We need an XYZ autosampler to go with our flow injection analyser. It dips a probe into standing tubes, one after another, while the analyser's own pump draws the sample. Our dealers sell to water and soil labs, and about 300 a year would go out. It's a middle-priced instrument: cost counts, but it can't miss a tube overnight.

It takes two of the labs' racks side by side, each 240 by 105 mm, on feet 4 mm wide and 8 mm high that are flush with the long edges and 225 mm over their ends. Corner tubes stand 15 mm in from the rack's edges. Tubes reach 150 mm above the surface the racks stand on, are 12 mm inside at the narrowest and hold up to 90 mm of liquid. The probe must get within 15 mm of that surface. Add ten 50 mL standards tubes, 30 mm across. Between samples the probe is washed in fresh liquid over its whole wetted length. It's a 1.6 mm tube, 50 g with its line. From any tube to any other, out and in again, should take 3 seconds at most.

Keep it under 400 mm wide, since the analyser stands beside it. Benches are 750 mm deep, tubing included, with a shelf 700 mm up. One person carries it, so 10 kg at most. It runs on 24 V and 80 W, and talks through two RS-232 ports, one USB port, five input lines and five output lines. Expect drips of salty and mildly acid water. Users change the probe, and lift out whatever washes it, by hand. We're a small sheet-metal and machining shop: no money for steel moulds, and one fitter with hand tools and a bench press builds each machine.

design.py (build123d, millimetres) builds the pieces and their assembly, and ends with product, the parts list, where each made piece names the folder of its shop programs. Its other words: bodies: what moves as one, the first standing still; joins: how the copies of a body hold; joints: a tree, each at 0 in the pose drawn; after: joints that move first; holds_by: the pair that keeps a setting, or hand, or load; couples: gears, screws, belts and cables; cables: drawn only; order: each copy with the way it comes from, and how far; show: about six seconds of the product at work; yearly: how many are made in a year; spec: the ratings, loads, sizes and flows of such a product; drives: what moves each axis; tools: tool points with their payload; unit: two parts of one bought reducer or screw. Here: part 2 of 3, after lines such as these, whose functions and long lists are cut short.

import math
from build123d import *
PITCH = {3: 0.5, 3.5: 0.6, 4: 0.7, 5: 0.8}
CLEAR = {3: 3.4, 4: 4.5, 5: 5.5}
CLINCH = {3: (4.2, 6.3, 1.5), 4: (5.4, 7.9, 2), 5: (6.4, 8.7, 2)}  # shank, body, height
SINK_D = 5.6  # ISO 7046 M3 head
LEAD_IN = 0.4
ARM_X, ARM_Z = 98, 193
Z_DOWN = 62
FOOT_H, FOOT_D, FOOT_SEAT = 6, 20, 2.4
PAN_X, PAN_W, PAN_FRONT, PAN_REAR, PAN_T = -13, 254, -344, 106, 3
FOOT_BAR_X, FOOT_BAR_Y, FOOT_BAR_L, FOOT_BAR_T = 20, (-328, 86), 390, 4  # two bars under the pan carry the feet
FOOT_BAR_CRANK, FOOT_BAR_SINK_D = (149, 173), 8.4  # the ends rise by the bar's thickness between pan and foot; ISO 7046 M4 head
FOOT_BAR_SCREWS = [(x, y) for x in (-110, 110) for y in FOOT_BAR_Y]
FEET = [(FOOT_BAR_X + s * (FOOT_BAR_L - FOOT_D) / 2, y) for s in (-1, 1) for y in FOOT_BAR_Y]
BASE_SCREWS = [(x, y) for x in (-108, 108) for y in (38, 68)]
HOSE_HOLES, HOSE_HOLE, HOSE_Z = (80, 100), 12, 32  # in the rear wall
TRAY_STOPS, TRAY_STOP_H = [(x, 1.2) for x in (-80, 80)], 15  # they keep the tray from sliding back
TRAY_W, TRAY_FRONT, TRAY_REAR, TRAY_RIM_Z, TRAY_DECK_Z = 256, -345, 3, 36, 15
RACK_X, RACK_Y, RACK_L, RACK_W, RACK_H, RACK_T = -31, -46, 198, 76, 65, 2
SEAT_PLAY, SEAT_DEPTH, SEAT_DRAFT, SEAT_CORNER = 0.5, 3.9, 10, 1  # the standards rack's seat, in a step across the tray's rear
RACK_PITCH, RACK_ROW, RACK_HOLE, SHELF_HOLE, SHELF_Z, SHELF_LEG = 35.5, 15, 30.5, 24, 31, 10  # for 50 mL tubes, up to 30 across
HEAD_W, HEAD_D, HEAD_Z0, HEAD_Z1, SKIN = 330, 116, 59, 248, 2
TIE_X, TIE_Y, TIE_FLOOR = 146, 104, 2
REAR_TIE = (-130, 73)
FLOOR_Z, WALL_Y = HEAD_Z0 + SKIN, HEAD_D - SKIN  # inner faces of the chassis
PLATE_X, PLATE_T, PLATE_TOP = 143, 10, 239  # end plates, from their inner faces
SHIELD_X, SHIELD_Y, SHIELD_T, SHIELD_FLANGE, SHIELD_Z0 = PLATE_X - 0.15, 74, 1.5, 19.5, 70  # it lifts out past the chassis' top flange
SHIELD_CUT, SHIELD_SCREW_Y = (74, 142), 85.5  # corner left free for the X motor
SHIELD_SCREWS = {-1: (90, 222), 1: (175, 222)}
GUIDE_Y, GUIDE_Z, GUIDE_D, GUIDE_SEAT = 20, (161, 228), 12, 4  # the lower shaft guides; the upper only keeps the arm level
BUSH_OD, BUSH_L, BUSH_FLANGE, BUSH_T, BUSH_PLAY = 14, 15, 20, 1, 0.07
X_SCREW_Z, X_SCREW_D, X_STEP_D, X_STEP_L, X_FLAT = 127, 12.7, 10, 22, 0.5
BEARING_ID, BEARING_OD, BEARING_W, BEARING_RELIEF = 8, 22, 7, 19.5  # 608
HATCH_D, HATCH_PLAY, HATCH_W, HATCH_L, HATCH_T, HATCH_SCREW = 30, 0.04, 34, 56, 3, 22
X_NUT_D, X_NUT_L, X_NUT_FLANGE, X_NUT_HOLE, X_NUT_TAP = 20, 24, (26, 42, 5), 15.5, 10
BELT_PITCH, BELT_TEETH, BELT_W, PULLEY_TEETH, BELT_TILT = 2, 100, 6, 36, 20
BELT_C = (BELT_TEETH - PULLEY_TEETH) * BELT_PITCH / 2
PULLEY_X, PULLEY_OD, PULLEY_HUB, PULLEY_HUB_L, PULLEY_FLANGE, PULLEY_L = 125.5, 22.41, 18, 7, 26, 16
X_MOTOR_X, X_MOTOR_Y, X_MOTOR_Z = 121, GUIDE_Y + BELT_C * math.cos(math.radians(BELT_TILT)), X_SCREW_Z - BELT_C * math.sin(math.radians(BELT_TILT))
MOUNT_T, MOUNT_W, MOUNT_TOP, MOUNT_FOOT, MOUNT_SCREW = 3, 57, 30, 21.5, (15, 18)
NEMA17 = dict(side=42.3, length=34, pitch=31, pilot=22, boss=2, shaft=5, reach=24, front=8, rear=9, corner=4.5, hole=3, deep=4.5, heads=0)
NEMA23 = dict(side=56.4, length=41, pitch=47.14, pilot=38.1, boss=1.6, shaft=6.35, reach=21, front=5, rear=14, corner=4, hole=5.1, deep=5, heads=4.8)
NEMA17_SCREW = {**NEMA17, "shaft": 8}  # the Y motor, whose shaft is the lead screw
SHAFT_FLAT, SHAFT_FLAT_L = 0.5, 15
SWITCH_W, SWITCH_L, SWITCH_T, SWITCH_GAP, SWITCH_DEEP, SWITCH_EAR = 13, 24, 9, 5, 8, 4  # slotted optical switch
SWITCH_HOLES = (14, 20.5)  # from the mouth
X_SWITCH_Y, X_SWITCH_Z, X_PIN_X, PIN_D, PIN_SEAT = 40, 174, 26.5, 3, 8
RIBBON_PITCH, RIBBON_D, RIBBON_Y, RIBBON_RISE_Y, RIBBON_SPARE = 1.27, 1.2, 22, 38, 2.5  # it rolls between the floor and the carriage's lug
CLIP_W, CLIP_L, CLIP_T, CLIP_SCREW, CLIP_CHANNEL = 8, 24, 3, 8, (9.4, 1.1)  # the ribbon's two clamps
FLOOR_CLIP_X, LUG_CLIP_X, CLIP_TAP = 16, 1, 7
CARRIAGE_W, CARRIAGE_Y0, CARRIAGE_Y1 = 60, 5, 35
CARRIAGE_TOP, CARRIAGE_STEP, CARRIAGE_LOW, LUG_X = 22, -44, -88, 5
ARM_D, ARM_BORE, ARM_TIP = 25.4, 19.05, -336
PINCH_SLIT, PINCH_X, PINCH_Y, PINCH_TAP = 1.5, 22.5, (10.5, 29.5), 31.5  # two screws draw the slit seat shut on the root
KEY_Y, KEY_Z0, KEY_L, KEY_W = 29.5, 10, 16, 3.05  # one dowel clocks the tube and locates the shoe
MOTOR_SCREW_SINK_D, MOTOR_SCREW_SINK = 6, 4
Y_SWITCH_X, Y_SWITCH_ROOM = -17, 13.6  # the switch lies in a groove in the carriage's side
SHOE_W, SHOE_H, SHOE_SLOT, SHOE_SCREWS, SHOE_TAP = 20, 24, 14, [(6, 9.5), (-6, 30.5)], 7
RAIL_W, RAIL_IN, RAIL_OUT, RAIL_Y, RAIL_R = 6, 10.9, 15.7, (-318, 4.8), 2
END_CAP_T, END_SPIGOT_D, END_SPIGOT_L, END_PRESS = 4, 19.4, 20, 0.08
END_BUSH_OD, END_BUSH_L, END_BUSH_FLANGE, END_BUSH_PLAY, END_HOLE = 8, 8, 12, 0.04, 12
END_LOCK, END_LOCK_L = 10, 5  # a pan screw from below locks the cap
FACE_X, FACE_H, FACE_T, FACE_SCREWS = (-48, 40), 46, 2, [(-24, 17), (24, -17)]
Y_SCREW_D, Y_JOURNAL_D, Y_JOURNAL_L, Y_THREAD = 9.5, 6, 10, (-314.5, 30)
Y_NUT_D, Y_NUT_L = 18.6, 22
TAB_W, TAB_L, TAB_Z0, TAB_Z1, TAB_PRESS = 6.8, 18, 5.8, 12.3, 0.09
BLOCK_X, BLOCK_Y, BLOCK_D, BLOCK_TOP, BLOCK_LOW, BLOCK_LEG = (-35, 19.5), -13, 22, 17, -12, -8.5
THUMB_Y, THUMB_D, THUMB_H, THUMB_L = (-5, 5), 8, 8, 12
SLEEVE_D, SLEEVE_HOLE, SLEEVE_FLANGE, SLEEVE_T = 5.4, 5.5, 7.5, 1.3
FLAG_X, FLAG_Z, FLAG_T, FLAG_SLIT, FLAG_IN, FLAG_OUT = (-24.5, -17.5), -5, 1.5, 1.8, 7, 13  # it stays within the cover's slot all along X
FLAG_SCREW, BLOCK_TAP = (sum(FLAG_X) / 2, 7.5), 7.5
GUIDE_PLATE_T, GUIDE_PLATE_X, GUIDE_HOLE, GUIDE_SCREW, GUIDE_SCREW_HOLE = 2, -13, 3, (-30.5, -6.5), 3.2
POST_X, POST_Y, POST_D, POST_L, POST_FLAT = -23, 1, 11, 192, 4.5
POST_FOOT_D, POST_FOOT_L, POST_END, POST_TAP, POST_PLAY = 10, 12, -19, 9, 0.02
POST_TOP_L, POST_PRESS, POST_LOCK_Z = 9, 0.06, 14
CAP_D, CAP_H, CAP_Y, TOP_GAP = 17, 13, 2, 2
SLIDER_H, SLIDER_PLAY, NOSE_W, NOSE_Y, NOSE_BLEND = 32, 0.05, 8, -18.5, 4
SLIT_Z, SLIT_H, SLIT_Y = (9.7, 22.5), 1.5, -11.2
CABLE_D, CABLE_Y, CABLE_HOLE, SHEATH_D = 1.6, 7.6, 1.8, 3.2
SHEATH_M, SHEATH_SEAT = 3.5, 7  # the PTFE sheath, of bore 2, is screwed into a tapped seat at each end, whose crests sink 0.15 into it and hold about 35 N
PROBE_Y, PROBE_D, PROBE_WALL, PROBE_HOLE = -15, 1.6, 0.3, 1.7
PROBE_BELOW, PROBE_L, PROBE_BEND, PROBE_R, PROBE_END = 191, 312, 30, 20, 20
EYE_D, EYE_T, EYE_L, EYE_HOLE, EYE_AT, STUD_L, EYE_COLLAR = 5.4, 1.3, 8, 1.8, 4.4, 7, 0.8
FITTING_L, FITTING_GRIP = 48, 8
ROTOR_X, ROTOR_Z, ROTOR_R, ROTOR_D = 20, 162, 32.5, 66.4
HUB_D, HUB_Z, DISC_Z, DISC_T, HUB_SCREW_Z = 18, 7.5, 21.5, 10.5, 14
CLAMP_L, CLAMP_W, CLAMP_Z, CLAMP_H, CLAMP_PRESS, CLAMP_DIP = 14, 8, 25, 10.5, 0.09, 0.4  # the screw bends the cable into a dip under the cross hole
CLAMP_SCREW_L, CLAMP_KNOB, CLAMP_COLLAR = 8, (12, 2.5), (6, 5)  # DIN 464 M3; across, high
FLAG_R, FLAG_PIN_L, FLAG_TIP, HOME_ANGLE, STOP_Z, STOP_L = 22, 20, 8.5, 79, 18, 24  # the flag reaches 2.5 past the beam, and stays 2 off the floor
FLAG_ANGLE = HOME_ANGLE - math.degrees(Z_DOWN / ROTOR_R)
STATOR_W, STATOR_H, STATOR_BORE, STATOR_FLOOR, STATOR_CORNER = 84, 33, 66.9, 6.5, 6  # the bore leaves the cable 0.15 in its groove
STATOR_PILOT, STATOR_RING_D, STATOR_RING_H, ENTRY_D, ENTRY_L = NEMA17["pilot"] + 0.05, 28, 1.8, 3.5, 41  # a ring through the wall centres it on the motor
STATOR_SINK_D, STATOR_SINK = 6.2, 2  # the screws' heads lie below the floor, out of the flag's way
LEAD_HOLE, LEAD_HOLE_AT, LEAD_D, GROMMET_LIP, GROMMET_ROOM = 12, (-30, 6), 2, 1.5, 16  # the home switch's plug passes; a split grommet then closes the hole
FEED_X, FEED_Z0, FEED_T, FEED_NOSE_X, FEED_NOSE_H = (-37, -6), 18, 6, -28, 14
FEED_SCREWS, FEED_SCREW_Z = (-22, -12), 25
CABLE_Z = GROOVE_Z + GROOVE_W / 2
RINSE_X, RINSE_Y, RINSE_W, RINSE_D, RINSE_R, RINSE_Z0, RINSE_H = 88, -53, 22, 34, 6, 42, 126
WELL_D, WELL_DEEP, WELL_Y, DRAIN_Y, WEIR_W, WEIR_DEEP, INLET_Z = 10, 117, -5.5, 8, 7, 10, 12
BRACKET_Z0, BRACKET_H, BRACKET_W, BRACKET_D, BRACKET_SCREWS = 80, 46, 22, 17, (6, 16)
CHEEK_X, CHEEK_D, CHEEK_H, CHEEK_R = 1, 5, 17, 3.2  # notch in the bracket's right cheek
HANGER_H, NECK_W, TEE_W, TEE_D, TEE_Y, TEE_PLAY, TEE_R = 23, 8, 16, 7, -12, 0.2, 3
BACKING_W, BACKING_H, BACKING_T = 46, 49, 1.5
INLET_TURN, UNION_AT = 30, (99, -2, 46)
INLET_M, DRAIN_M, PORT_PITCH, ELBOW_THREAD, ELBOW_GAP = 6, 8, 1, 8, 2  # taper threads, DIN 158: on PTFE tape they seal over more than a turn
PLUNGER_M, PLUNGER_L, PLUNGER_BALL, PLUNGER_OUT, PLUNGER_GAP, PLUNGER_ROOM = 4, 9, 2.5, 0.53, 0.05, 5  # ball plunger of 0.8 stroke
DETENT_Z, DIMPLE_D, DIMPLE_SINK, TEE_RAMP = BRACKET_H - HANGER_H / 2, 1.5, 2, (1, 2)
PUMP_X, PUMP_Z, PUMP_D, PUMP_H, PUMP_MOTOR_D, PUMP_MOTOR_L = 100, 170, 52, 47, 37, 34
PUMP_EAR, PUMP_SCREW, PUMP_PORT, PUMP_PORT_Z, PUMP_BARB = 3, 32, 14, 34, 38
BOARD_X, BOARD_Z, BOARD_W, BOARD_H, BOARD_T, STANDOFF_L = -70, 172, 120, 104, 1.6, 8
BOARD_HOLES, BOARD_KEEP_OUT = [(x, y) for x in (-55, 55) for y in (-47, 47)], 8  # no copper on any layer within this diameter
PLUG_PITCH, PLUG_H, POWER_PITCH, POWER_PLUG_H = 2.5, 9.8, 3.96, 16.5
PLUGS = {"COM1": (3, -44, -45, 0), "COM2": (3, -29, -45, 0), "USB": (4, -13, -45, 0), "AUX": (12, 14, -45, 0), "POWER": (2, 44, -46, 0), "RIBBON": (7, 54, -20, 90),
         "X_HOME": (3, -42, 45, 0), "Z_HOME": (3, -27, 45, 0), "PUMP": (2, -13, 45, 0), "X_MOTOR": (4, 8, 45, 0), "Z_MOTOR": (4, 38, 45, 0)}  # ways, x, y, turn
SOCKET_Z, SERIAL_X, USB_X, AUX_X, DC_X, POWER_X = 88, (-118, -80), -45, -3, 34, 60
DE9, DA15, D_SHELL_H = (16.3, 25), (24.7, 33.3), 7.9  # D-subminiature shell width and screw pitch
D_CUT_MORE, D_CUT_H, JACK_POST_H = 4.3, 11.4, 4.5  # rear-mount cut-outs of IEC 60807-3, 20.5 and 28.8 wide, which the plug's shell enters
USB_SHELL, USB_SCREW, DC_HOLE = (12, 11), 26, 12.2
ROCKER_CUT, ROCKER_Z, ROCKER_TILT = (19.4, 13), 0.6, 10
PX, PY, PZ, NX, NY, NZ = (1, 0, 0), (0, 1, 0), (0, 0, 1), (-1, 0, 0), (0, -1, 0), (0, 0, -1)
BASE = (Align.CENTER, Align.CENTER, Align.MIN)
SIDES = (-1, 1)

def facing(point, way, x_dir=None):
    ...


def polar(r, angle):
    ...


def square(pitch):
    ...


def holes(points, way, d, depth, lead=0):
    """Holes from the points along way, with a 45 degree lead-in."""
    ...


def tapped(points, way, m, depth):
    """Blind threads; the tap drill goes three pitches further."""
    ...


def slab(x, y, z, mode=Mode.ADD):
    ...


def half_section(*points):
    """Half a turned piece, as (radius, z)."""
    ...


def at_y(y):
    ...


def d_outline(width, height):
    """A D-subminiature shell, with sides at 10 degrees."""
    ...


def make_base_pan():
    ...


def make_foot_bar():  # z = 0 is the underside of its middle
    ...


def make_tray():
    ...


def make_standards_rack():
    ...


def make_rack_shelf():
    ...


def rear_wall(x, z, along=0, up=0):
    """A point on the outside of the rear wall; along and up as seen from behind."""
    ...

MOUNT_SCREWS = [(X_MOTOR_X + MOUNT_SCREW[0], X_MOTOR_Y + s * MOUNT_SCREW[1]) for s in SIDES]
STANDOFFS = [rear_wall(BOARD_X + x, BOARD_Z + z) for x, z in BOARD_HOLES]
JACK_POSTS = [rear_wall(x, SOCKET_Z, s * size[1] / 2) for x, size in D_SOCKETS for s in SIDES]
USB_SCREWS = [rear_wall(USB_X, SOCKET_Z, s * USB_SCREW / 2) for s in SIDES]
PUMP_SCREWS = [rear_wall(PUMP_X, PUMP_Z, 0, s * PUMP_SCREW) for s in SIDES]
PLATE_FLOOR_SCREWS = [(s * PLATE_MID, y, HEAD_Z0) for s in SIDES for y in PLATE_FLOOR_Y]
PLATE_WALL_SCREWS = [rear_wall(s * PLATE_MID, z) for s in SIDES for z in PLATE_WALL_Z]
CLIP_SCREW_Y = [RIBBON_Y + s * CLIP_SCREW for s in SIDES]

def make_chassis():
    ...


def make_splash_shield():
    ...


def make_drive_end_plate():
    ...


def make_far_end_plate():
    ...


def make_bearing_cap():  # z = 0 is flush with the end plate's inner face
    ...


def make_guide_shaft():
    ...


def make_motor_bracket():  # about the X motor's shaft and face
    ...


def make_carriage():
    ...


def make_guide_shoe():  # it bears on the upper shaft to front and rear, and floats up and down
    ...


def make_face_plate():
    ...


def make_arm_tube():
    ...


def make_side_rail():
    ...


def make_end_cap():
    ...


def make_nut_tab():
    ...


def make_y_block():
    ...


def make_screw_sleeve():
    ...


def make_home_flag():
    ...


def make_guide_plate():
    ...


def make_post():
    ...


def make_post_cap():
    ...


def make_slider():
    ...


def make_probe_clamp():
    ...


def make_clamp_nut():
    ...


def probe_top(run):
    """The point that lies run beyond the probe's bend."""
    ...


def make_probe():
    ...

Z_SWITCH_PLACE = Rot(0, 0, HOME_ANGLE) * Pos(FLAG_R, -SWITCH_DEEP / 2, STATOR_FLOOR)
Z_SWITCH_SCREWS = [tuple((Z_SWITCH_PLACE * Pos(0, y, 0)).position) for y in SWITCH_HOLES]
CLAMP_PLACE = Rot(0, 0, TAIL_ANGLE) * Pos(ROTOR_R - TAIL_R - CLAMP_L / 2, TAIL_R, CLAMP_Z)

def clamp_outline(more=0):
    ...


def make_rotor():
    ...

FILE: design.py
def make_cable_clamp():  # the cable runs through its cross hole, under the screw's tip
    cable_z = CABLE_Z - CLAMP_Z
    with BuildPart() as clamp:
        extrude(clamp_outline(CLAMP_PRESS), CLAMP_H)
        chamfer(clamp.edges().group_by(Axis.Z)[0], LEAD_IN)
        holes([((CLAMP_L + CLAMP_PRESS) / 2, 0, cable_z)], NX, CABLE_HOLE, CLAMP_L + 1)
        holes([(0, 0, CLAMP_H)], NZ, 3, CLAMP_H - cable_z)
        holes([(0, 0, CLAMP_H)], NZ, 3 - PITCH[3], CLAMP_H - cable_z + CABLE_HOLE / 2 + CLAMP_DIP)
    return clamp.part


def make_stator():  # it keeps the pushed cable in the rotor's groove
    a = STATOR_W / 2
    with BuildPart() as stator:
        with BuildSketch():
            RectangleRounded(STATOR_W, STATOR_W, STATOR_CORNER)
        extrude(amount=STATOR_H)
        with Locations((0, 0, -STATOR_RING_H)):
            Cylinder(STATOR_RING_D / 2, STATOR_RING_H, align=BASE)
        holes([(0, 0, STATOR_H)], NZ, STATOR_BORE, STATOR_H - STATOR_FLOOR, LEAD_IN)
        holes([(0, 0, -STATOR_RING_H)], PZ, STATOR_PILOT, STATOR_RING_H + STATOR_FLOOR, LEAD_IN)
        holes([(x, y, 0) for x, y in square(NEMA17["pitch"])], PZ, CLEAR[3], STATOR_FLOOR)
        holes([(x, y, STATOR_FLOOR) for x, y in square(NEMA17["pitch"])], NZ, STATOR_SINK_D, STATOR_SINK)
        holes([(*LEAD_HOLE_AT, 0)], PZ, GROMMET_ROOM, STATOR_FLOOR + 0.5)
        holes(Z_SWITCH_SCREWS, NZ, 3, STATOR_FLOOR)
        holes([(-ROTOR_R, a, CABLE_Z)], NY, ENTRY_D, ENTRY_L)  # the cable comes in along the tangent
        tapped([(x, a, FEED_SCREW_Z) for x in FEED_SCREWS], NY, 3, 6.8)
        holes([(a, 0, HUB_SCREW_Z)], NX, 5, a / 2)  # way for the hub's set screw
        holes([(0, a, STOP_Z)], NY, PIN_D, a / 2)
    return stator.part


def make_guide_block():  # y = 0 lies on the stator
    x0, x1 = FEED_X
    with BuildPart() as block:
        with BuildSketch(Plane.XY.offset(FEED_Z0)):
            Polygon((x0, 0), (x1, 0), (x1, FEED_T), (FEED_NOSE_X, FEED_T), (FEED_NOSE_X, FEED_NOSE_H), (x0, FEED_NOSE_H), align=None)
        extrude(amount=STATOR_H - FEED_Z0)
        holes([(x, 0, FEED_SCREW_Z) for x in FEED_SCREWS], PY, CLEAR[3], FEED_T)
        holes([(-ROTOR_R, FEED_NOSE_H, CABLE_Z)], NY, CABLE_HOLE, FEED_NOSE_H)
        tapped([(-ROTOR_R, FEED_NOSE_H, CABLE_Z)], NY, SHEATH_M, SHEATH_SEAT)
    return block.part


# ======== Rinse station
HANGER_Z = BRACKET_Z0 + BRACKET_H - HANGER_H - RINSE_Z0
DIMPLE = (0, TEE_Y + TEE_D / 2 - RINSE_Y, BRACKET_Z0 + DETENT_Z - RINSE_Z0)


def make_rinse_station():
    tee_y = TEE_Y - RINSE_Y
    with BuildPart() as station:
        with BuildSketch():
            RectangleRounded(RINSE_W, RINSE_D, RINSE_R)
        extrude(amount=RINSE_H)
        with BuildSketch(Plane.XY.offset(HANGER_Z)):
            Rectangle(NECK_W, tee_y, align=(Align.CENTER, Align.MIN))
            with Locations((0, tee_y)):
                RectangleRounded(TEE_W, TEE_D, TEE_R)
        extrude(amount=HANGER_H)
        with BuildSketch(Plane.YZ):  # a ramp leads the plunger's ball to its dimple
            with Locations((DIMPLE[1], HANGER_Z)):
                Polygon((-TEE_RAMP[0], 0), (0, 0), (0, TEE_RAMP[1]), align=None)
        extrude(amount=TEE_W / 2, both=True, mode=Mode.SUBTRACT)
        holes([DIMPLE], NY, DIMPLE_D, DIMPLE_D, (DIMPLE_SINK - DIMPLE_D) / 2)
        # the well fills from below and spills over a weir into the drain
        holes([(0, y, RINSE_H) for y in (WELL_Y, DRAIN_Y)], NZ, WELL_D, WELL_DEEP)
        slab((-WEIR_W / 2, WEIR_W / 2), (WELL_Y, DRAIN_Y), (RINSE_H - WEIR_DEEP, RINSE_H), Mode.SUBTRACT)
        holes([(0, -RINSE_D / 2, INLET_Z)], PY, INLET_M, RINSE_D / 2 + WELL_Y)
        holes([(0, DRAIN_Y, 0)], PZ, DRAIN_M, INLET_Z)
    return station.part


def cheek_notch():
    with BuildSketch(at_y(-BRACKET_D), mode=Mode.PRIVATE) as notch:
        with Locations((CHEEK_X, CHEEK_H)):
            RectangleRounded(BRACKET_W / 2 + CHEEK_R, CHEEK_H + CHEEK_R + 1, CHEEK_R, align=(Align.MIN, Align.MAX))
    return notch.sketch


def make_rinse_bracket():  # y = 0 lies on the backing plate
    tee_y, neck = TEE_Y + BACKING_T, NECK_W / 2 + TEE_PLAY
    with BuildPart() as bracket:
        with BuildSketch() as outline:
            Rectangle(BRACKET_W, BRACKET_D, align=(Align.CENTER, Align.MAX))
            fillet(outline.vertices().group_by(Axis.Y)[0], 3)
        extrude(amount=BRACKET_H)
        with BuildSketch(Plane.XY.offset(BRACKET_H)):
            with Locations((0, tee_y)):
                RectangleRounded(TEE_W + 2 * TEE_PLAY, TEE_D + 2 * TEE_PLAY, TEE_R + TEE_PLAY)
        extrude(amount=-HANGER_H, mode=Mode.SUBTRACT)
        slab((-neck, neck), (-BRACKET_D, tee_y - TEE_D / 2), (0, BRACKET_H), Mode.SUBTRACT)
        extrude(cheek_notch(), CHEEK_D, dir=PY, mode=Mode.SUBTRACT)
        tapped([(0, 0, z) for z in BRACKET_SCREWS], NY, 3, 9.5)
        holes([(0, 0, DETENT_Z)], NY, PLUNGER_M, -tee_y)
    return bracket.part


def make_backing_plate():
    with BuildPart() as plate:
        with BuildSketch(at_y(0)):
            RectangleRounded(BACKING_W, BACKING_H, 1, align=(Align.CENTER, Align.MIN))
        extrude(amount=BACKING_T)
        holes([(0, 0, z) for z in BRACKET_SCREWS], NY, CLEAR[3], BACKING_T)
        holes([(0, 0, DETENT_Z)], NY, PLUNGER_ROOM, BACKING_T)
    return plate.part


def make_main_board():
    with BuildPart() as board:
        with BuildSketch():
            Rectangle(BOARD_W, BOARD_H)
        extrude(amount=BOARD_T)
        holes([(x, y, 0) for x, y in BOARD_HOLES], PZ, 3.2, BOARD_T)
        _, x, y, _ = PLUGS["POWER"]
        holes([(x + s * POWER_PITCH / 2, y, 0) for s in SIDES], PZ, 1.7, BOARD_T)
    return board.part


# ======== Bought parts
HEADS = {"cap": {3: (5.5, 3, 2.5), 4: (7, 4, 3), 5: (8.5, 5, 4)}, "button": {3: (5.7, 1.65, 2), 4: (7.6, 2.2, 2.5)}}  # across, high, key


def shank(m, length):
    return [(0, -length), (0.38 * m, -length), (m / 2, 0.12 * m - length), (m / 2, 0)]


def hex_socket(z, key, depth):
    with BuildSketch(Plane.XY.offset(z - depth), mode=Mode.PRIVATE) as socket:
        RegularPolygon(key / 2, 6, major_radius=False)
    return socket.sketch


def cross_recess(z):
    with Locations(Pos(0, 0, z), Pos(0, 0, z) * Rot(0, 0, 90)):
        Box(3, 0.7, 2.2, mode=Mode.SUBTRACT)


def make_socket_screw(kind, m, length):
    d, h, key = HEADS[kind][m]
    crown = [(d / 2, 0.9 * h), (0.45 * d, h)] if kind == "cap" else [(d / 2, 0.15 * h), (0.45 * d, 0.45 * h), (0.35 * d, 0.8 * h), (0.24 * d, h)]
    with BuildPart() as screw:
        revolve(half_section(*shank(m, length), (d / 2, 0), *crown, (0, h)), Axis.Z)
        extrude(hex_socket(h, key, 0.55 * h), h, mode=Mode.SUBTRACT)
    return screw.part


def make_base_screw():
    with BuildPart() as screw:
        add(make_socket_screw("cap", 5, 10))
        Cylinder(5, 1, align=(Align.CENTER, Align.CENTER, Align.MAX))  # its captive washer
    return screw.part


def make_pan_screw(length):
    with BuildPart() as screw:
        revolve(half_section(*shank(3, length), (2.8, 0), (2.8, 1.1), (2.4, 1.9), (1.6, 2.4), (0, 2.4)), Axis.Z)
        cross_recess(2.4)
    return screw.part


def make_countersunk_screw(m=3, length=8, head=SINK_D):
    with BuildPart() as screw:
        revolve(half_section(*shank(m, length)[:-1], (m / 2, (m - head) / 2), (head / 2, 0), (0, 0)), Axis.Z)
        cross_recess(0)
    return screw.part


def make_set_screw(m, length):
    with BuildPart() as screw:
        revolve(half_section(*shank(m, length), (0, 0)), Axis.Z)
        extrude(hex_socket(0, m / 2, 0.6 * m), m, mode=Mode.SUBTRACT)
    return screw.part


def make_thumbscrew():
    with BuildPart() as screw:
        revolve(half_section(*shank(3, THUMB_L), (3, 0), (3, 1), (THUMB_D / 2, 1.5), (THUMB_D / 2, THUMB_H - 0.6), (THUMB_D / 2 - 0.6, THUMB_H), (0, THUMB_H)), Axis.Z)
        with Locations((0, 0, 1)), PolarLocations(THUMB_D / 2, 16):
            Box(0.5, 0.5, THUMB_H, align=BASE, mode=Mode.SUBTRACT)
    return screw.part


def make_clamp_screw():
    (knob, thick), (collar, high) = CLAMP_KNOB, CLAMP_COLLAR
    with BuildPart() as screw:
        revolve(half_section(*shank(3, CLAMP_SCREW_L), (collar / 2, 0), (collar / 2, high), (knob / 2, high), (knob / 2, high + thick - 0.3), (knob / 2 - 0.3, high + thick), (0, high + thick)), Axis.Z)
        with Locations((0, 0, high)), PolarLocations(knob / 2, 24):
            Box(0.5, 0.5, thick, align=BASE, mode=Mode.SUBTRACT)
    return screw.part


def ring(bore, outside, z0, z1):
    with BuildPart() as part:
        revolve(half_section((bore / 2, z0), (outside / 2, z0), (outside / 2, z1), (bore / 2, z1)), Axis.Z)
    return part.part


def make_clinch_nut(m):
    neck, body, high = CLINCH[m]
    with BuildPart() as nut:
        revolve(half_section((m / 2, -0.9), (neck / 2, -0.9), (neck / 2, 0), (body / 2, 0), (body / 2, high), (m / 2, high)), Axis.Z)
    return nut.part


def make_lock_nut():
    with BuildPart() as nut:
        extrude(hex_socket(3.2, 7, 3.2), 3.2)
        revolve(half_section((0, 3.2), (3.3, 3.2), (3.3, 4.4), (2.8, 5), (0, 5)), Axis.Z)
        holes([(0, 0, 0)], PZ, 4, 5)
    return nut.part


def make_tray_stop():
    with BuildPart() as stop:
        Cylinder(4.13, TRAY_STOP_H, align=BASE)
        chamfer(stop.edges().filter_by(GeomType.CIRCLE), 0.56)
        with BuildSketch():
            RegularPolygon(3.5, 6, major_radius=False, rotation=30)
        extrude(amount=TRAY_STOP_H, mode=Mode.INTERSECT)
        holes([(0, 0, 0)], PZ, 4, TRAY_STOP_H)
    return stop.part


def make_key_pin():
    with BuildPart() as pin:
        Cylinder(PIN_D / 2, KEY_L, align=BASE)
        chamfer(pin.edges().filter_by(GeomType.CIRCLE), 0.3)
    return pin.part


def make_plunger_body():
    """Its nose lies on z = 0 and points to +z."""
    with BuildPart() as body:
        Cylinder(PLUNGER_M / 2, PLUNGER_L, align=(Align.CENTER, Align.CENTER, Align.MAX))
        chamfer(body.edges().filter_by(GeomType.CIRCLE), 0.32)
        holes([(0, 0, 0)], NZ, PLUNGER_BALL - 0.04, 0.15)  # rolled in, to keep the ball
        holes([(0, 0, -0.15)], NZ, PLUNGER_BALL + 0.1, 0.6 * PLUNGER_L)
        slab((-PLUNGER_M, PLUNGER_M), (-0.3, 0.3), (-PLUNGER_L, 0.7 - PLUNGER_L), Mode.SUBTRACT)
    return body.part


def make_plunger_ball():
    with BuildPart() as ball:
        with Locations((0, 0, PLUNGER_OUT - PLUNGER_BALL / 2)):
            Sphere(PLUNGER_BALL / 2)
    return ball.part


def make_ribbon_clamp():
    with BuildPart() as clamp:
        with BuildSketch():
            RectangleRounded(CLIP_W, CLIP_L, 2)
        extrude(amount=CLIP_T)
        slab((-CLIP_W, CLIP_W), (-CLIP_CHANNEL[0] / 2, CLIP_CHANNEL[0] / 2), (0, CLIP_CHANNEL[1]), Mode.SUBTRACT)
        holes([(0, s * CLIP_SCREW, 0) for s in SIDES], PZ, CLEAR[3], CLIP_T)
    return clamp.part


def make_grooved_pin(length):
    with BuildPart() as pin:
        Cylinder(PIN_D / 2, length, align=BASE)
        chamfer(pin.edges().filter_by(GeomType.CIRCLE), 0.3)
        with Locations((0, 0, length / 2)), PolarLocations(PIN_D / 2, 3):
            Box(0.5, 0.3, length - 3, mode=Mode.SUBTRACT)
    return pin.part


def make_flanged_bush(bore, outside, length, flange):
    with BuildPart() as bush:
        low = BUSH_T - length
        revolve(half_section((bore / 2, low), (outside / 2 - 0.4, low), (outside / 2, low + 0.7), (outside / 2, 0), (flange / 2, 0), (flange / 2, BUSH_T), (bore / 2 + 0.3, BUSH_T), (bore / 2, BUSH_T - 0.3)), Axis.Z)
    return bush.part


def make_foot():
    with BuildPart() as foot:
        revolve(half_section((2.15, 0), (2.15, -FOOT_SEAT), (4.5, -FOOT_SEAT), (4.5, -FOOT_H), (7.6, -FOOT_H), (8.6, 1 - FOOT_H), (FOOT_D / 2, 0)), Axis.Z)
    return foot.part


def make_grommet(bore, hole, sheet, lip):
    with BuildPart() as grommet:
        with Locations((0, 0, lip / 2), (0, 0, -sheet - lip / 2)):
            Cylinder(hole / 2 + lip, lip)
        fillet(grommet.edges(), 0.4 * lip)
        with Locations((0, 0, -sheet / 2)):
            Cylinder(hole / 2, sheet)
        holes([(0, 0, lip)], NZ, bore, sheet + 2 * lip)
        fillet(grommet.edges(Select.LAST).filter_by(GeomType.CIRCLE), 0.2 * lip)
    return grommet.part


def make_lead_grommet():
    with BuildPart() as grommet:
        add(make_grommet(LEAD_D, LEAD_HOLE, SKIN, GROMMET_LIP))
        slab((-LEAD_HOLE, 0), (-0.1, 0.1), (-LEAD_HOLE, LEAD_HOLE), Mode.SUBTRACT)  # its slit
    return grommet.part


def stepper_length(m, top, tall):
    with BuildPart() as block:
        with BuildSketch(Plane.XY.offset(top)) as outline:
            Rectangle(m["side"], m["side"])
            chamfer(outline.vertices(), m["corner"])
            if m["heads"] and top < 0:
                with PolarLocations(m["pitch"] / math.sqrt(2) + 5, 4, 45):
                    SlotCenterToCenter(10, 2 * m["heads"], mode=Mode.SUBTRACT)
        extrude(amount=-tall)
    return block.part


def stepper_outlet(m):
    """Where the leads leave, at -y."""
    return 0, -m["side"] / 2, m["rear"] / 2 - m["length"]


def make_stepper_caps(m):
    with BuildPart() as caps:
        add(stepper_length(m, 0, m["front"]))
        Cylinder(m["pilot"] / 2, m["boss"], align=BASE)
        holes([(0, 0, m["boss"])], NZ, m["shaft"] + 0.2, m["boss"] + m["front"] - 1)
        holes([(x, y, 0) for x, y in square(m["pitch"])], NZ, m["hole"], m["deep"])
        add(stepper_length(m, m["rear"] - m["length"], m["rear"]))
        with Locations(stepper_outlet(m)):
            Box(9, 3, 4)
    return caps.part


def make_stepper_stator(m):
    return stepper_length(m, -m["front"], m["length"] - m["front"] - m["rear"])


def make_stepper_shaft(m):
    r = m["shaft"] / 2
    with BuildPart() as shaft:
        revolve(half_section((0, 1.2 - m["front"]), (r, 1.2 - m["front"]), (r, m["reach"] - 0.3), (r - 0.3, m["reach"]), (0, m["reach"])), Axis.Z)
        slab((r - SHAFT_FLAT, r), (-r, r), (m["reach"] - SHAFT_FLAT_L, m["reach"]), Mode.SUBTRACT)
    return shaft.part


def make_pulley(bore):
    r, rim = PULLEY_OD / 2, PULLEY_FLANGE / 2
    with BuildPart() as pulley:
        revolve(half_section((bore / 2, 0), (PULLEY_HUB / 2, 0), (PULLEY_HUB / 2, PULLEY_HUB_L), (rim, PULLEY_HUB_L), (rim, PULLEY_HUB_L + 1), (r, PULLEY_HUB_L + 1),
                             (r, PULLEY_L - 1), (rim, PULLEY_L - 1), (rim, PULLEY_L), (bore / 2, PULLEY_L)), Axis.Z)
        with BuildSketch(Plane.XY.offset(PULLEY_HUB_L + 1)):
            with PolarLocations(r, PULLEY_TEETH):
                Polygon((0.3, 0.7), (-0.4, 0.6), (-0.75, 0.3), (-0.75, -0.3), (-0.4, -0.6), (0.3, -0.7), align=None)
        extrude(amount=PULLEY_L - PULLEY_HUB_L - 2, dir=PZ, mode=Mode.SUBTRACT)
        holes([(PULLEY_HUB / 2, 0, PULLEY_HUB_L / 2)], NX, 4, PULLEY_HUB / 2)
    return pulley.part


def make_belt():
    r = PULLEY_TEETH * BELT_PITCH / (2 * math.pi)

    def along(s, depth):
        lap, s = divmod(s, BELT_TEETH * BELT_PITCH / 2)
        turn = max(s - BELT_C, 0) / r
        x, y = min(s, BELT_C) - BELT_C / 2 + (r - depth) * math.sin(turn), (r - depth) * math.cos(turn)
        return (-x, -y, 0) if lap % 2 else (x, y, 0)

    teeth = [along(k * BELT_PITCH + u, depth) for k in range(BELT_TEETH) for u, depth in ((-0.6, 0.24), (-0.25, 0.94), (0.25, 0.94), (0.6, 0.24))]
    with BuildPart() as belt:
        with BuildSketch():
            SlotCenterToCenter(BELT_C, 2 * (r + 0.38))
            Polygon(*teeth[::-1], align=None, mode=Mode.SUBTRACT)
        extrude(amount=BELT_W / 2, both=True)
    return belt.part


def make_x_screw():
    journal, step, r, a, end = BEARING_ID / 2, X_STEP_D / 2, X_SCREW_D / 2, PLATE_X, PLATE_X + BEARING_W
    with BuildPart() as screw:
        revolve(half_section((0, -end), (journal - 0.4, -end), (journal, 0.4 - end), (journal, -a), (step, -a), (step, 1 - a), (r, 1 - a), (r, a - X_STEP_L), (step, a - X_STEP_L),
                             (step, a), (journal, a), (journal, end - 0.4), (journal - 0.4, end), (0, end)), Axis.Z)
        slab((step - X_FLAT, step), (-step, step), (PULLEY_X, PULLEY_X + PULLEY_HUB_L), Mode.SUBTRACT)
    return screw.part


def make_x_nut():
    with BuildPart() as nut:
        with BuildSketch():
            SlotOverall(X_NUT_FLANGE[1], X_NUT_FLANGE[0], rotation=90)
        extrude(amount=X_NUT_FLANGE[2])
        with BuildSketch():
            Circle(X_NUT_D / 2)
        extrude(amount=-X_NUT_L)
        holes([(0, 0, -X_NUT_L)], PZ, X_SCREW_D + 0.1, 2 * X_NUT_L)
        holes([(0, s * X_NUT_HOLE, 0) for s in SIDES], PZ, CLEAR[4], X_NUT_FLANGE[2])
    return nut.part


def make_y_screw():
    r, journal, shaft, (z0, z1) = Y_SCREW_D / 2, Y_JOURNAL_D / 2 - 0.01, NEMA17_SCREW["shaft"] / 2, Y_THREAD
    tip, inside = z0 - Y_JOURNAL_L, CARRIAGE_Y1 + NEMA17_SCREW["front"] - 1.2
    with BuildPart() as screw:
        revolve(half_section((0, tip), (journal - 0.4, tip), (journal, tip + 0.4), (journal, z0), (r, z0), (r, z1), (shaft, z1), (shaft, inside), (0, inside)), Axis.Z)
    return screw.part


def make_y_nut():
    with BuildPart() as nut:
        with BuildSketch(Plane.XZ):
            Circle(Y_NUT_D / 2)
            Circle(Y_SCREW_D / 2 + 0.05, mode=Mode.SUBTRACT)
        extrude(amount=Y_NUT_L / 2, both=True)
        with BuildSketch(Plane.XY.offset(TAB_Z0)):
            SlotOverall(TAB_L, TAB_W, rotation=90)
        extrude(amount=Y_NUT_D, mode=Mode.SUBTRACT)
    return nut.part


def make_home_switch():
    """Its mouth lies at y = 0 and opens to -y."""
    a = SWITCH_W / 2
    with BuildPart() as switch:
        slab((2 - a, a - 2), (0, SWITCH_L), (0, SWITCH_EAR))
        slab((-a, a), (0, SWITCH_DEEP + 2.5), (0, SWITCH_T))
        slab((-SWITCH_GAP / 2, SWITCH_GAP / 2), (0, SWITCH_DEEP), (0, SWITCH_T), Mode.SUBTRACT)
        holes([(0, y, 0) for y in SWITCH_HOLES], PZ, 3.2, SWITCH_EAR)
    return switch.part


def make_pump_housing():
    with BuildPart() as pump:
        with BuildSketch():
            SlotCenterToCenter(2 * PUMP_SCREW, 12, rotation=90)
        extrude(amount=PUMP_EAR)
        revolve(half_section((0, -PUMP_MOTOR_L), (PUMP_MOTOR_D / 2, -PUMP_MOTOR_L), (PUMP_MOTOR_D / 2, 0), (PUMP_D / 2, 0), (PUMP_D / 2, PUMP_H - 2), (PUMP_D / 2 - 2, PUMP_H), (0, PUMP_H)), Axis.Z)
        with Locations(*[facing((s * PUMP_PORT, 0, PUMP_PORT_Z), NY) for s in SIDES]):
            Cylinder(4.5, PUMP_BARB - 9, align=BASE)
            Cylinder(1.8, PUMP_BARB, align=BASE)
        holes([(0, 0, PUMP_H - 3)], NZ, PUMP_D - 10, 20)
        holes([(0, 0, PUMP_H)], NZ, PUMP_D - 22, 3)
        holes([(0, 0, PUMP_H - 3)], NZ, 6.1, PUMP_H - 6)
        holes([(0, s * PUMP_SCREW, 0) for s in SIDES], PZ, CLEAR[4], PUMP_EAR)
    return pump.part


def make_pump_rotor():
    with BuildPart() as rotor:
        revolve(half_section((0, 3.2), (3, 3.2), (3, 25), (17, 25), (17, 28), (3, 28), (3, 42), (0, 42)), Axis.Z)
        with Locations((0, 0, 28)), PolarLocations(13, 3):
            Cylinder(5.5, 13, align=BASE)
    return rotor.part


def make_elbow(m, bore, mouth):
    """The thread points to -z and the barb to +x."""
    r, (barb, _, high), length = m / 2 + 1.5, mouth, ELBOW_THREAD
    with BuildPart() as elbow:
        revolve(half_section(*shank(m, length), (r, 0), (r, high + r - 1), (r - 1, high + r), (0, high + r)), Axis.Z)
        with Locations(facing((0, 0, high), PX)):
            Cylinder(bore / 2 + 0.5, barb, align=BASE)
        with Locations(facing((barb - 4, 0, high), PX)):
            Cone(bore / 2 + 1.1, bore / 2 + 0.5, 4, align=BASE)
        holes([(0, 0, -length)], PZ, bore, high + length + bore / 2 + 0.2)
        holes([(0, 0, high)], PX, bore - 0.2, barb)
    return elbow.part


def make_hose_union():
    with BuildPart() as union:
        revolve(half_section((1.3, -10), (1.7, -10), (2.3, -6), (1.8, -6), (1.8, -2), (4, -2), (4, 2), (1.8, 2), (1.8, 6), (2.3, 6), (1.7, 10), (1.3, 10)), Axis.Z)
        for s in SIDES:
            slab((s * 3, s * 8), (-1.2, 1.2), (-2, 2))
    return union.part


def make_probe_fitting():
    grip, top = PROBE_D / 2 - 0.01, FITTING_L
    with BuildPart() as fitting:
        revolve(half_section((grip, 0), (2, 0), (3, 2), (3, 12), (4, 14), (4, 24), (5, 25), (5, 34), (6.5, 34), (6.5, 35.5), (3.6, 35.5), (3.6, top - 10), (5, top - 2), (5, top), (2.1, top), (2, top - 9), (0.5, top - 10), (0.5, FITTING_GRIP), (grip, FITTING_GRIP)), Axis.Z)
    return fitting.part


def make_tie_mount():
    with BuildPart() as mount:
        with BuildSketch():
            RectangleRounded(20, 14, 2)
        extrude(amount=TIE_FLOOR)
        for s in SIDES:
            slab((s * 4, s * 9), (-4.5, 4.5), (TIE_FLOOR, 5))
        slab((-9, 9), (-2.6, 2.6), (TIE_FLOOR, 3.6), Mode.SUBTRACT)
        holes([(0, 0, 0)], PZ, CLEAR[3], TIE_FLOOR)
    return mount.part


def make_d_socket(size, ways):
    """z = 0 lies on the inside of the wall."""
    width, screws = size
    with BuildPart() as socket:
        with BuildSketch():
            RectangleRounded(screws + 6, 12.5, 1)
        extrude(amount=-4)
        extrude(d_outline(width, D_SHELL_H), 6, dir=PZ)
        extrude(d_outline(width, D_SHELL_H), 10, dir=NZ)
        rows = ((ways + 1) // 2, 1.42), (ways // 2, -1.42)
        holes([((k - (n - 1) / 2) * 2.77, y, 6) for n, y in rows for k in range(n)], NZ, 1.1, 4)
        holes([(s * screws / 2, 0, 0) for s in SIDES], NZ, 3, 4)
    return socket.part


def make_jack_post():
    with BuildPart() as post:
        extrude(hex_socket(JACK_POST_H, 5, JACK_POST_H), JACK_POST_H)
        revolve(half_section(*shank(3, 6), (0, 0)), Axis.Z)
        holes([(0, 0, JACK_POST_H)], NZ, 2.5, 3.5)
    return post.part


def make_usb_socket():
    with BuildPart() as socket:
        with BuildSketch():
            SlotCenterToCenter(USB_SCREW, 8)
        extrude(amount=-5)
        slab((-8, 8), (-7, 7), (-18, 0))
        slab((-USB_SHELL[0] / 2, USB_SHELL[0] / 2), (-USB_SHELL[1] / 2, USB_SHELL[1] / 2), (0, SKIN))
        with BuildSketch(Plane.XY.offset(SKIN)):  # USB type B
            Rectangle(8.45, 7.8)
            Rectangle(5.6, 3.2, mode=Mode.SUBTRACT)
        extrude(amount=-8.9, mode=Mode.SUBTRACT)
        holes([(s * USB_SCREW / 2, 0, 0) for s in SIDES], NZ, 3, 5)
    return socket.part


def make_dc_socket():
    with BuildPart() as socket:
        revolve(half_section((0, -14), (6, -14), (6, 0), (6.9, 0), (6.9, 2), (3.15, 2), (3.15, -8), (1.22, -8), (1.22, 0), (0, 0)), Axis.Z)
        for s in SIDES:
            slab((s * 3 - 0.2, s * 3 + 0.2), (-1.2, 1.2), (-18.5, -14))
    return socket.part


def make_dc_nut():
    with BuildPart() as nut:
        extrude(hex_socket(0, 14, 4.3), 4.3)
        holes([(0, 0, 0)], NZ, 12, 4.3)
    return nut.part


def make_power_switch():
    with BuildPart() as switch:
        slab((-10.5, 10.5), (-7.5, 7.5), (0, 2))
        slab((-9.5, 9.5), (-6.4, 6.4), (-12.5, 0))
        slab((-8, 8), (-5.2, 5.2), (-4, 2), Mode.SUBTRACT)
        holes([(0, -5.9, ROCKER_Z)], PY, 1.7, 11.8)
        with BuildSketch(Plane.XZ):
            for s in SIDES:
                Polygon(*[(s * 9.5, -6), (s * 10.2, -SKIN), (s * 9.5, -SKIN)][::s], align=None)  # catches
        extrude(amount=3, both=True)
        for x in (0, 7):
            slab((x - 0.4, x + 0.4), (-2.4, 2.4), (-20, -12.5))
    return switch.part

def make_power_rocker():
    with BuildPart() as rocker:
        with BuildSketch(Plane.XZ):
            with Locations(Pos(0, ROCKER_Z) * Rot(0, 0, ROCKER_TILT)):
                Polygon((-7, -2), (7, -2), (7.2, 2.8), (0, 2), (-7.2, 2.8), align=None)
        extrude(amount=5, both=True)
        with Locations(facing((0, 0, ROCKER_Z), PY)):
            Cylinder(0.8, 11.6)
    return rocker.part


def make_plug(ways):
    """A keyed 2.5 mm header with its plug pushed home."""
    a = (ways - 1) * PLUG_PITCH / 2
    with BuildPart() as plug:
        slab((-a - 2.45, a + 2.45), (-3.4, 2.35), (0, 7))
        slab((-a - 1.6, a + 1.6), (-2.5, 1.6), (7, PLUG_H))
        slab((-a - 0.5, -a + 0.5), (1.6, 2.35), (7, PLUG_H - 1))
    return plug.part


def make_power_plug():
    """A latching 3.96 mm header with its plug pushed home."""
    a = POWER_PITCH / 2 + 1.95
    with BuildPart() as plug:
        slab((-a, a), (-4.8, 2), (0, POWER_PLUG_H))
        slab((1.2 - a, a - 1.2), (2, 3.7), (0, POWER_PLUG_H - 3))
    return plug.part


# ======== Places
ARM = Pos(ARM_X, 0, ARM_Z)
BLOCK = ARM * Pos(0, BLOCK_Y, 0)
POST = BLOCK * Pos(POST_X, POST_Y, BLOCK_TOP)
SLIDER = POST * Pos(0, 0, POST_L - TOP_GAP - SLIDER_H - Z_DOWN)
PROBE = SLIDER * Pos(0, PROBE_Y, -PROBE_BELOW)
PAN = Pos(PAN_X, 0, FOOT_H)
RACK = Pos(RACK_X, RACK_Y, TRAY_DECK_Z - SEAT_DEPTH)
RINSE = Pos(RINSE_X, RINSE_Y, RINSE_Z0)
INLET = RINSE * facing((0, -RINSE_D / 2 - ELBOW_GAP, INLET_Z), NY, NZ) * Rot(0, 0, -INLET_TURN)
DRAIN = RINSE * facing((0, DRAIN_Y, -ELBOW_GAP), NZ, PY)
PLUNGER = RINSE * Pos(DIMPLE) * facing((0, PLUNGER_GAP, 0), NY)
X_SCREW = facing((0, GUIDE_Y, X_SCREW_Z), PX, PY)
HATCH = facing((PLATE_X, GUIDE_Y, X_SCREW_Z), PX, PZ)
X_MOTOR = facing((X_MOTOR_X, X_MOTOR_Y, X_MOTOR_Z), PX, NY)
Y_SCREW = ARM * facing((0, 0, 0), PY, PX)
Y_MOTOR = ARM * facing((0, CARRIAGE_Y1, 0), NY, PX)
Z_DRIVE = facing(rear_wall(ROTOR_X, ROTOR_Z), PY, NX)
Z_MOTOR = Z_DRIVE * Pos(0, 0, -SKIN)
PUMP = facing(rear_wall(PUMP_X, PUMP_Z), PY, NX)
BOARD = facing((BOARD_X, HEAD_D - STANDOFF_L, BOARD_Z), NY, PX)
SWITCHES = [facing((PLATE_X, X_SWITCH_Y, X_SWITCH_Z), NX, PZ), ARM * facing((Y_SWITCH_X, CARRIAGE_Y0, FLAG_Z), NX, PZ), Z_DRIVE * Z_SWITCH_PLACE]
TIES = [Pos(s * TIE_X, TIE_Y, HEAD_Z1) * Rot(0, 0, 90) for s in SIDES] + [facing(rear_wall(*REAR_TIE), PY, PZ)]
CLIPS = [Pos(FLOOR_CLIP_X, RIBBON_Y, FLOOR_Z), ARM * facing((LUG_CLIP_X, RIBBON_Y, CARRIAGE_LOW), NZ, PX)]
PULLEYS = [X_SCREW * Pos(0, 0, PULLEY_X), X_MOTOR * Pos(0, 0, PULLEY_X - X_MOTOR_X)]


def socket_place(x, y=WALL_Y):
    return facing((x, y, SOCKET_Z), PY, NX)


def plug_place(name):
    _, x, y, turn = PLUGS[name]
    return BOARD * Pos(x, y, BOARD_T) * Rot(0, 0, turn)


def plug_places(ways):
    return [plug_place(name) for name in PLUGS if PLUGS[name][0] == ways and name != "POWER"]


def on_flat(place, flat, z, length):
    """A set screw whose tip bears on a flat that faces the place's x."""
    return place * facing((flat + length, 0, z), PX)


if __name__ == "__main__":
    nut3, nut4, nut5 = (make_clinch_nut(m) for m in (3, 4, 5))
    button4x8, button4x10, button4x16, button3x10, button3x12 = (make_socket_screw("button", *size) for size in ((4, 8), (4, 10), (4, 16), (3, 10), (3, 12)))
    cap3x8, cap3x10, cap3x30 = (make_socket_screw("cap", 3, length) for length in (8, 10, 30))
    cap4x12, cap4x16, cap4x30, cap5x16 = (make_socket_screw("cap", *size) for size in ((4, 12), (4, 16), (4, 30), (5, 16)))
    pan3x6, pan3x8, sunk, thumbscrew = make_pan_screw(6), make_pan_screw(8), make_countersunk_screw(), make_thumbscrew()
    grub3x6, grub4 = make_set_screw(3, 6), make_set_screw(4, 4)
    foot_bar_screw = make_countersunk_screw(4, 10, FOOT_BAR_SINK_D)
    foot, foot_bar, base_screw, standoff, jack_post, tie_mount = make_foot(), make_foot_bar(), make_base_screw(), ring(3, CLINCH[3][0], 0, STANDOFF_L), make_jack_post(), make_tie_mount()
    inner_ring, outer_ring = ring(BEARING_ID, 12.5, 0, BEARING_W), ring(12.6, BEARING_OD, 0, BEARING_W)
    guide_shaft, guide_bush, rail = make_guide_shaft(), make_flanged_bush(GUIDE_D + BUSH_PLAY, BUSH_OD, BUSH_L, BUSH_FLANGE), make_side_rail()
    small_stator, ribbon_clamp = make_stepper_stator(NEMA17), make_ribbon_clamp()
    home_switch, flag_pin, serial_socket = make_home_switch(), make_grooved_pin(FLAG_PIN_L), make_d_socket(DE9, 9)
    sleeve, probe_clamp, clamp_nut = make_screw_sleeve(), make_probe_clamp(), make_clamp_nut()
    hose_grommet, lock_nut, tray_stop = make_grommet(8, HOSE_HOLE, PAN_T, 2), make_lock_nut(), make_tray_stop()
    plugs = {ways: make_plug(ways) for ways in (2, 3, 4, 7, 12)}
    bearings = [facing((s * PLATE_X, GUIDE_Y, X_SCREW_Z), (s, 0, 0)) for s in SIDES]
    x_nut_place = facing((ARM_X + LUG_X, GUIDE_Y, X_SCREW_Z), PX, PY)
    shield_screws = [(s, z) for s in SIDES for z in SHIELD_SCREWS[s]]
    plate_z = BLOCK_LOW - GUIDE_PLATE_T
    assembly = Compound(children=[
        PAN * make_base_pan(),  # Base pan-1
        *[PAN * Pos(x, y, PAN_T) * nut4 for x, y in FOOT_BAR_SCREWS],  # Clinch nut M4
        *[PAN * Pos(FOOT_BAR_X, y, -FOOT_BAR_T) * foot_bar for y in FOOT_BAR_Y],  # Foot bar
        *[PAN * facing((x, y, -FOOT_BAR_T), NZ) * foot_bar_screw for x, y in FOOT_BAR_SCREWS],  # Foot bar screw
        *[PAN * Pos(x, y, 0) * foot for x, y in FEET],  # Foot
        *[PAN * facing((x, y, -FOOT_SEAT), NZ) * button4x8 for x, y in FEET],  # Button screw M4x8
        *[PAN * facing((x, PAN_REAR, HOSE_Z), PY) * hose_grommet for x in HOSE_HOLES],  # Hose grommet
        *[PAN * Pos(x, y, PAN_T) * Rot(0, 0, 90) * tray_stop for x, y in TRAY_STOPS],  # Tray stop
        *[PAN * facing((x, y, 0), NZ) * button4x10 for x, y in TRAY_STOPS],  # Button screw M4x10
        Pos(PAN_X, (TRAY_FRONT + TRAY_REAR) / 2, TRAY_RIM_Z) * make_tray(),  # Tray-1
        RACK * Pos(0, 0, RACK_H) * make_standards_rack(),  # Standards rack-1
        RACK * Pos(0, 0, SHELF_Z) * make_rack_shelf(),  # Rack shelf-1
        Location() * make_chassis(),  # Chassis-1
        *[Pos(PAN_X + x, y, FLOOR_Z) * nut5 for x, y in BASE_SCREWS],  # Clinch nut M5
        *[facing((PAN_X + x, y, HEAD_Z0 - PAN_T - 1), NZ) * base_screw for x, y in BASE_SCREWS],  # Base screw
        *[tie * facing((0, 0, -SKIN * sheets), NZ) * nut3 for tie, sheets in zip(TIES, (2, 2, 1))],  # Clinch nut M3
        *[facing((FLOOR_CLIP_X, y, HEAD_Z0), NZ) * nut3 for y in CLIP_SCREW_Y],  # Clinch nut M3
        *[facing((x, WALL_Y, z), NY) * nut4 for x, _, z in PUMP_SCREWS],  # Clinch nut M4
        *[facing(p, NY) * standoff for p in STANDOFFS],  # Standoff
        BOARD * make_main_board(),  # Main board-1
        *[place * plugs[2] for place in plug_places(2)],  # Plug 2-way
        *[place * plugs[3] for place in plug_places(3)],  # Plug 3-way
        *[place * plugs[4] for place in plug_places(4)],  # Plug 4-way
        plug_place("POWER") * make_power_plug(),  # Power plug-1
        plug_place("RIBBON") * plugs[7],  # Plug 7-way-1
        plug_place("AUX") * plugs[12],  # Plug 12-way-1
        *[BOARD * Pos(x, y, BOARD_T) * pan3x6 for x, y in BOARD_HOLES],  # Pan screw M3x6
        *[socket_place(x) * serial_socket for x in SERIAL_X],  # Serial socket
        socket_place(AUX_X) * make_d_socket(DA15, 15),  # Auxiliary socket-1
        *[facing(p, PY) * jack_post for p in JACK_POSTS],  # Jack post
        socket_place(USB_X) * make_usb_socket(),  # USB socket-1
        *[facing(p, PY) * pan3x6 for p in USB_SCREWS],  # Pan screw M3x6
        socket_place(DC_X, HEAD_D) * make_dc_socket(),  # DC socket-1
        socket_place(DC_X) * make_dc_nut(),  # DC socket nut-1
        socket_place(POWER_X, HEAD_D) * make_power_switch(),  # Power switch-1
        socket_place(POWER_X, HEAD_D) * make_power_rocker(),  # Power rocker-1
        PUMP * make_pump_housing(),  # Pump housing-1
        PUMP * make_pump_rotor(),  # Pump rotor-1
        *[facing((x, y + PUMP_EAR, z), PY) * button4x8 for x, y, z in PUMP_SCREWS],  # Button screw M4x8
        Pos(PLATE_X, 0, 0) * make_drive_end_plate(),  # Drive end plate-1
        Pos(-PLATE_X, 0, 0) * make_far_end_plate(),  # Far end plate-1
        *[facing(p, NZ) * button4x10 for p in PLATE_FLOOR_SCREWS],  # Button screw M4x10
        *[facing(p, PY) * button4x10 for p in PLATE_WALL_SCREWS],  # Button screw M4x10
        HATCH * make_bearing_cap(),  # Bearing cap-1
        *[HATCH * Pos(s * HATCH_SCREW, 0, PLATE_T + HATCH_T) * button4x10 for s in SIDES],  # Button screw M4x10
        Location() * make_splash_shield(),  # Splash shield-1
        *[facing((s * (SHIELD_X - SHIELD_T), SHIELD_SCREW_Y, z), (-s, 0, 0)) * nut4 for s, z in shield_screws],  # Clinch nut M4
        *[facing((s * (PLATE_X + PLATE_T), SHIELD_SCREW_Y, z), (s, 0, 0)) * button4x16 for s, z in shield_screws],  # Shield screw
        *[facing((0, GUIDE_Y, z), PX) * guide_shaft for z in GUIDE_Z],  # Guide shaft
        *[facing((s * (PLATE_X + PLATE_T), GUIDE_Y, z), (s, 0, 0)) * cap5x16 for s in SIDES for z in GUIDE_Z],  # Shaft screw
        *[place * outer_ring for place in bearings],  # Bearing outer ring
        *[place * inner_ring for place in bearings],  # Bearing inner ring
        X_SCREW * make_x_screw(),  # X lead screw-1
        x_nut_place * make_x_nut(),  # X nut-1
        *[x_nut_place * Pos(0, s * X_NUT_HOLE, X_NUT_FLANGE[2]) * cap4x12 for s in SIDES],  # X nut screw
        PULLEYS[0] * make_pulley(X_STEP_D),  # Screw pulley-1
        PULLEYS[1] * make_pulley(NEMA23["shaft"]),  # Motor pulley-1
        *[on_flat(place, d / 2 - SHAFT_FLAT, PULLEY_HUB_L / 2, 4) * grub4 for place, d in zip(PULLEYS, (X_STEP_D, NEMA23["shaft"]))],  # Set screw M4
        PULLEYS[0] * Rot(0, 0, -BELT_TILT) * Pos(BELT_C / 2, 0, (PULLEY_HUB_L + PULLEY_L) / 2) * make_belt(),  # Belt-1
        Pos(X_MOTOR.position) * make_motor_bracket(),  # Motor bracket-1
        *[Pos(x, y, FLOOR_Z + MOUNT_T) * nut4 for x, y in MOUNT_SCREWS],  # Clinch nut M4
        *[facing((x, y, HEAD_Z0), NZ) * button4x8 for x, y in MOUNT_SCREWS],  # Button screw M4x8
        X_MOTOR * Rot(0, 0, 180) * make_stepper_caps(NEMA23),  # X motor caps-1
        X_MOTOR * make_stepper_stator(NEMA23),  # X motor stator-1
        X_MOTOR * make_stepper_shaft(NEMA23),  # X motor shaft-1
        *[X_MOTOR * facing((x, y, -NEMA23["front"]), NZ) * cap4x16 for x, y in square(NEMA23["pitch"])],  # X motor screw
        *[X_MOTOR * Pos(x, y, MOUNT_T) * lock_nut for x, y in square(NEMA23["pitch"])],  # Lock nut
        *[place * home_switch for place in SWITCHES],  # Home switch
        *[place * Pos(0, y, SWITCH_EAR) * cap3x10 for place in SWITCHES[::2] for y in SWITCH_HOLES],  # Switch screw
        *[SWITCHES[1] * Pos(0, y, SWITCH_EAR) * cap3x8 for y in SWITCH_HOLES],  # Y switch screw
        ARM * make_carriage(),  # Carriage-1
        *[facing((ARM_X + s * CARRIAGE_W / 2, GUIDE_Y, GUIDE_Z[0]), (s, 0, 0)) * guide_bush for s in SIDES],  # Guide bush
        ARM * Pos(0, KEY_Y, KEY_Z0) * make_key_pin(),  # Key pin-1
        ARM * Pos(0, 0, CARRIAGE_TOP) * make_guide_shoe(),  # Guide shoe-1
        *[ARM * Pos(x, y, CARRIAGE_TOP + SHOE_H) * cap3x30 for x, y in SHOE_SCREWS],  # Shoe screw
        *[place * ribbon_clamp for place in CLIPS],  # Ribbon clamp
        *[place * Pos(0, s * CLIP_SCREW, CLIP_T) * pan3x8 for place in CLIPS for s in SIDES],  # Ribbon screw
        facing((ARM_X + X_PIN_X, CARRIAGE_Y1 - PIN_SEAT, X_SWITCH_Z), PY) * flag_pin,  # Flag pin-1
        Z_MOTOR * make_stepper_caps(NEMA17),  # Motor caps-1
        Z_MOTOR * small_stator,  # Motor stator-1
        Z_MOTOR * make_stepper_shaft(NEMA17),  # Motor shaft-1
        Y_MOTOR * make_stepper_caps(NEMA17_SCREW),  # Y motor caps-1
        Y_MOTOR * small_stator,  # Y motor stator-1
        *[ARM * facing((x, CARRIAGE_Y0 + MOTOR_SCREW_SINK, z), NY) * cap3x30 for x, z in square(NEMA17["pitch"])],  # Y motor screw
        ARM * Pos(0, CARRIAGE_Y0 - FACE_T, 0) * make_face_plate(),  # Face plate-1
        *[ARM * facing((x, CARRIAGE_Y0 - FACE_T, z), NY) * sunk for x, z in FACE_SCREWS],  # Countersunk screw
        Y_SCREW * make_y_screw(),  # Y lead screw-1
        BLOCK * make_y_nut(),  # Y nut-1
        ARM * make_arm_tube(),  # Arm tube-1
        *[ARM * Pos(PINCH_X, y, CARRIAGE_TOP) * cap4x30 for y in PINCH_Y],  # Arm clamp screw
        *[ARM * facing((s * RAIL_IN, RAIL_Y[0], 0), PY, (0, 0, s)) * rail for s in SIDES],  # Side rail
        Y_SCREW * Pos(0, 0, ARM_TIP) * make_end_cap(),  # End cap-1
        ARM * facing((0, ARM_TIP + END_LOCK, -ARM_D / 2), NZ) * make_pan_screw(END_LOCK_L),  # End cap screw-1
        Y_SCREW * Pos(0, 0, ARM_TIP + END_SPIGOT_L) * make_flanged_bush(Y_JOURNAL_D + END_BUSH_PLAY, END_BUSH_OD, END_BUSH_L, END_BUSH_FLANGE),  # End bush-1
        BLOCK * Pos(0, 0, TAB_Z0) * make_nut_tab(),  # Nut tab-1
        BLOCK * make_y_block(),  # Y block-1
        *[BLOCK * Pos(0, y, BLOCK_TOP) * sleeve for y in THUMB_Y],  # Screw sleeve
        *[BLOCK * Pos(0, y, BLOCK_TOP + SLEEVE_T) * thumbscrew for y in THUMB_Y],  # Thumbscrew
        BLOCK * Pos(sum(FLAG_X) / 2, (BLOCK_D + FLAG_OUT - FLAG_IN) / 2, FLAG_Z + FLAG_SLIT / 2 - FLAG_T) * make_home_flag(),  # Home flag-1
        BLOCK * facing((*FLAG_SCREW, FLAG_Z + FLAG_SLIT / 2 - FLAG_T - 6), NZ) * grub3x6,  # Set screw M3x6
        BLOCK * Pos(0, 0, plate_z) * make_guide_plate(),  # Guide plate-1
        BLOCK * facing((*GUIDE_SCREW, plate_z), NZ) * pan3x8,  # Pan screw M3x8
        BLOCK * facing((POST_X, POST_Y, plate_z), NZ) * make_pan_screw(20),  # Post screw-1
        POST * make_post(),  # Post-1
        on_flat(POST * Rot(0, 0, -90), (POST_FOOT_D - POST_PLAY) / 2, POST_LOCK_Z - BLOCK_TOP, 6) * grub3x6,  # Set screw M3x6
        POST * Pos(0, 0, POST_L) * make_post_cap(),  # Post cap-1
        SLIDER * make_slider(),  # Slider-1
        *[SLIDER * facing((0, PROBE_Y - (EYE_HOLE - PROBE_D) / 2 - EYE_AT, z), NY, PX) * probe_clamp for z in SLIT_Z],  # Probe clamp
        *[SLIDER * facing((0, NOSE_Y, z), NY) * clamp_nut for z in SLIT_Z],  # Clamp nut
        PROBE * make_probe(),  # Probe-1
        PROBE * Pos(probe_top(PROBE_END - FITTING_GRIP)) * Rot(0, PROBE_BEND, 0) * make_probe_fitting(),  # Probe fitting-1
        Z_DRIVE * Pos(*LEAD_HOLE_AT) * make_lead_grommet(),  # Lead grommet-1
        Z_DRIVE * make_stator(),  # Stator-1
        *[Z_DRIVE * Pos(x, y, STATOR_FLOOR - STATOR_SINK) * button3x10 for x, y in square(NEMA17["pitch"])],  # Stator screw
        Z_DRIVE * facing((0, STATOR_W / 2, STOP_Z), NY) * make_grooved_pin(STOP_L),  # Stop pin-1
        Z_DRIVE * make_rotor(),  # Rotor-1
        Z_DRIVE * facing((*polar(FLAG_R, FLAG_ANGLE), FLAG_TIP + FLAG_PIN_L), NZ) * flag_pin,  # Flag pin-2
        on_flat(Z_DRIVE, NEMA17["shaft"] / 2 - SHAFT_FLAT, HUB_SCREW_Z, 6) * grub3x6,  # Set screw M3x6
        Z_DRIVE * CLAMP_PLACE * make_cable_clamp(),  # Cable clamp-1
        Z_DRIVE * CLAMP_PLACE * Pos(0, 0, CABLE_Z + CABLE_D / 2 - CLAMP_Z + CLAMP_SCREW_L) * make_clamp_screw(),  # Clamp screw-1
        Z_DRIVE * Pos(0, STATOR_W / 2, 0) * make_guide_block(),  # Guide block-1
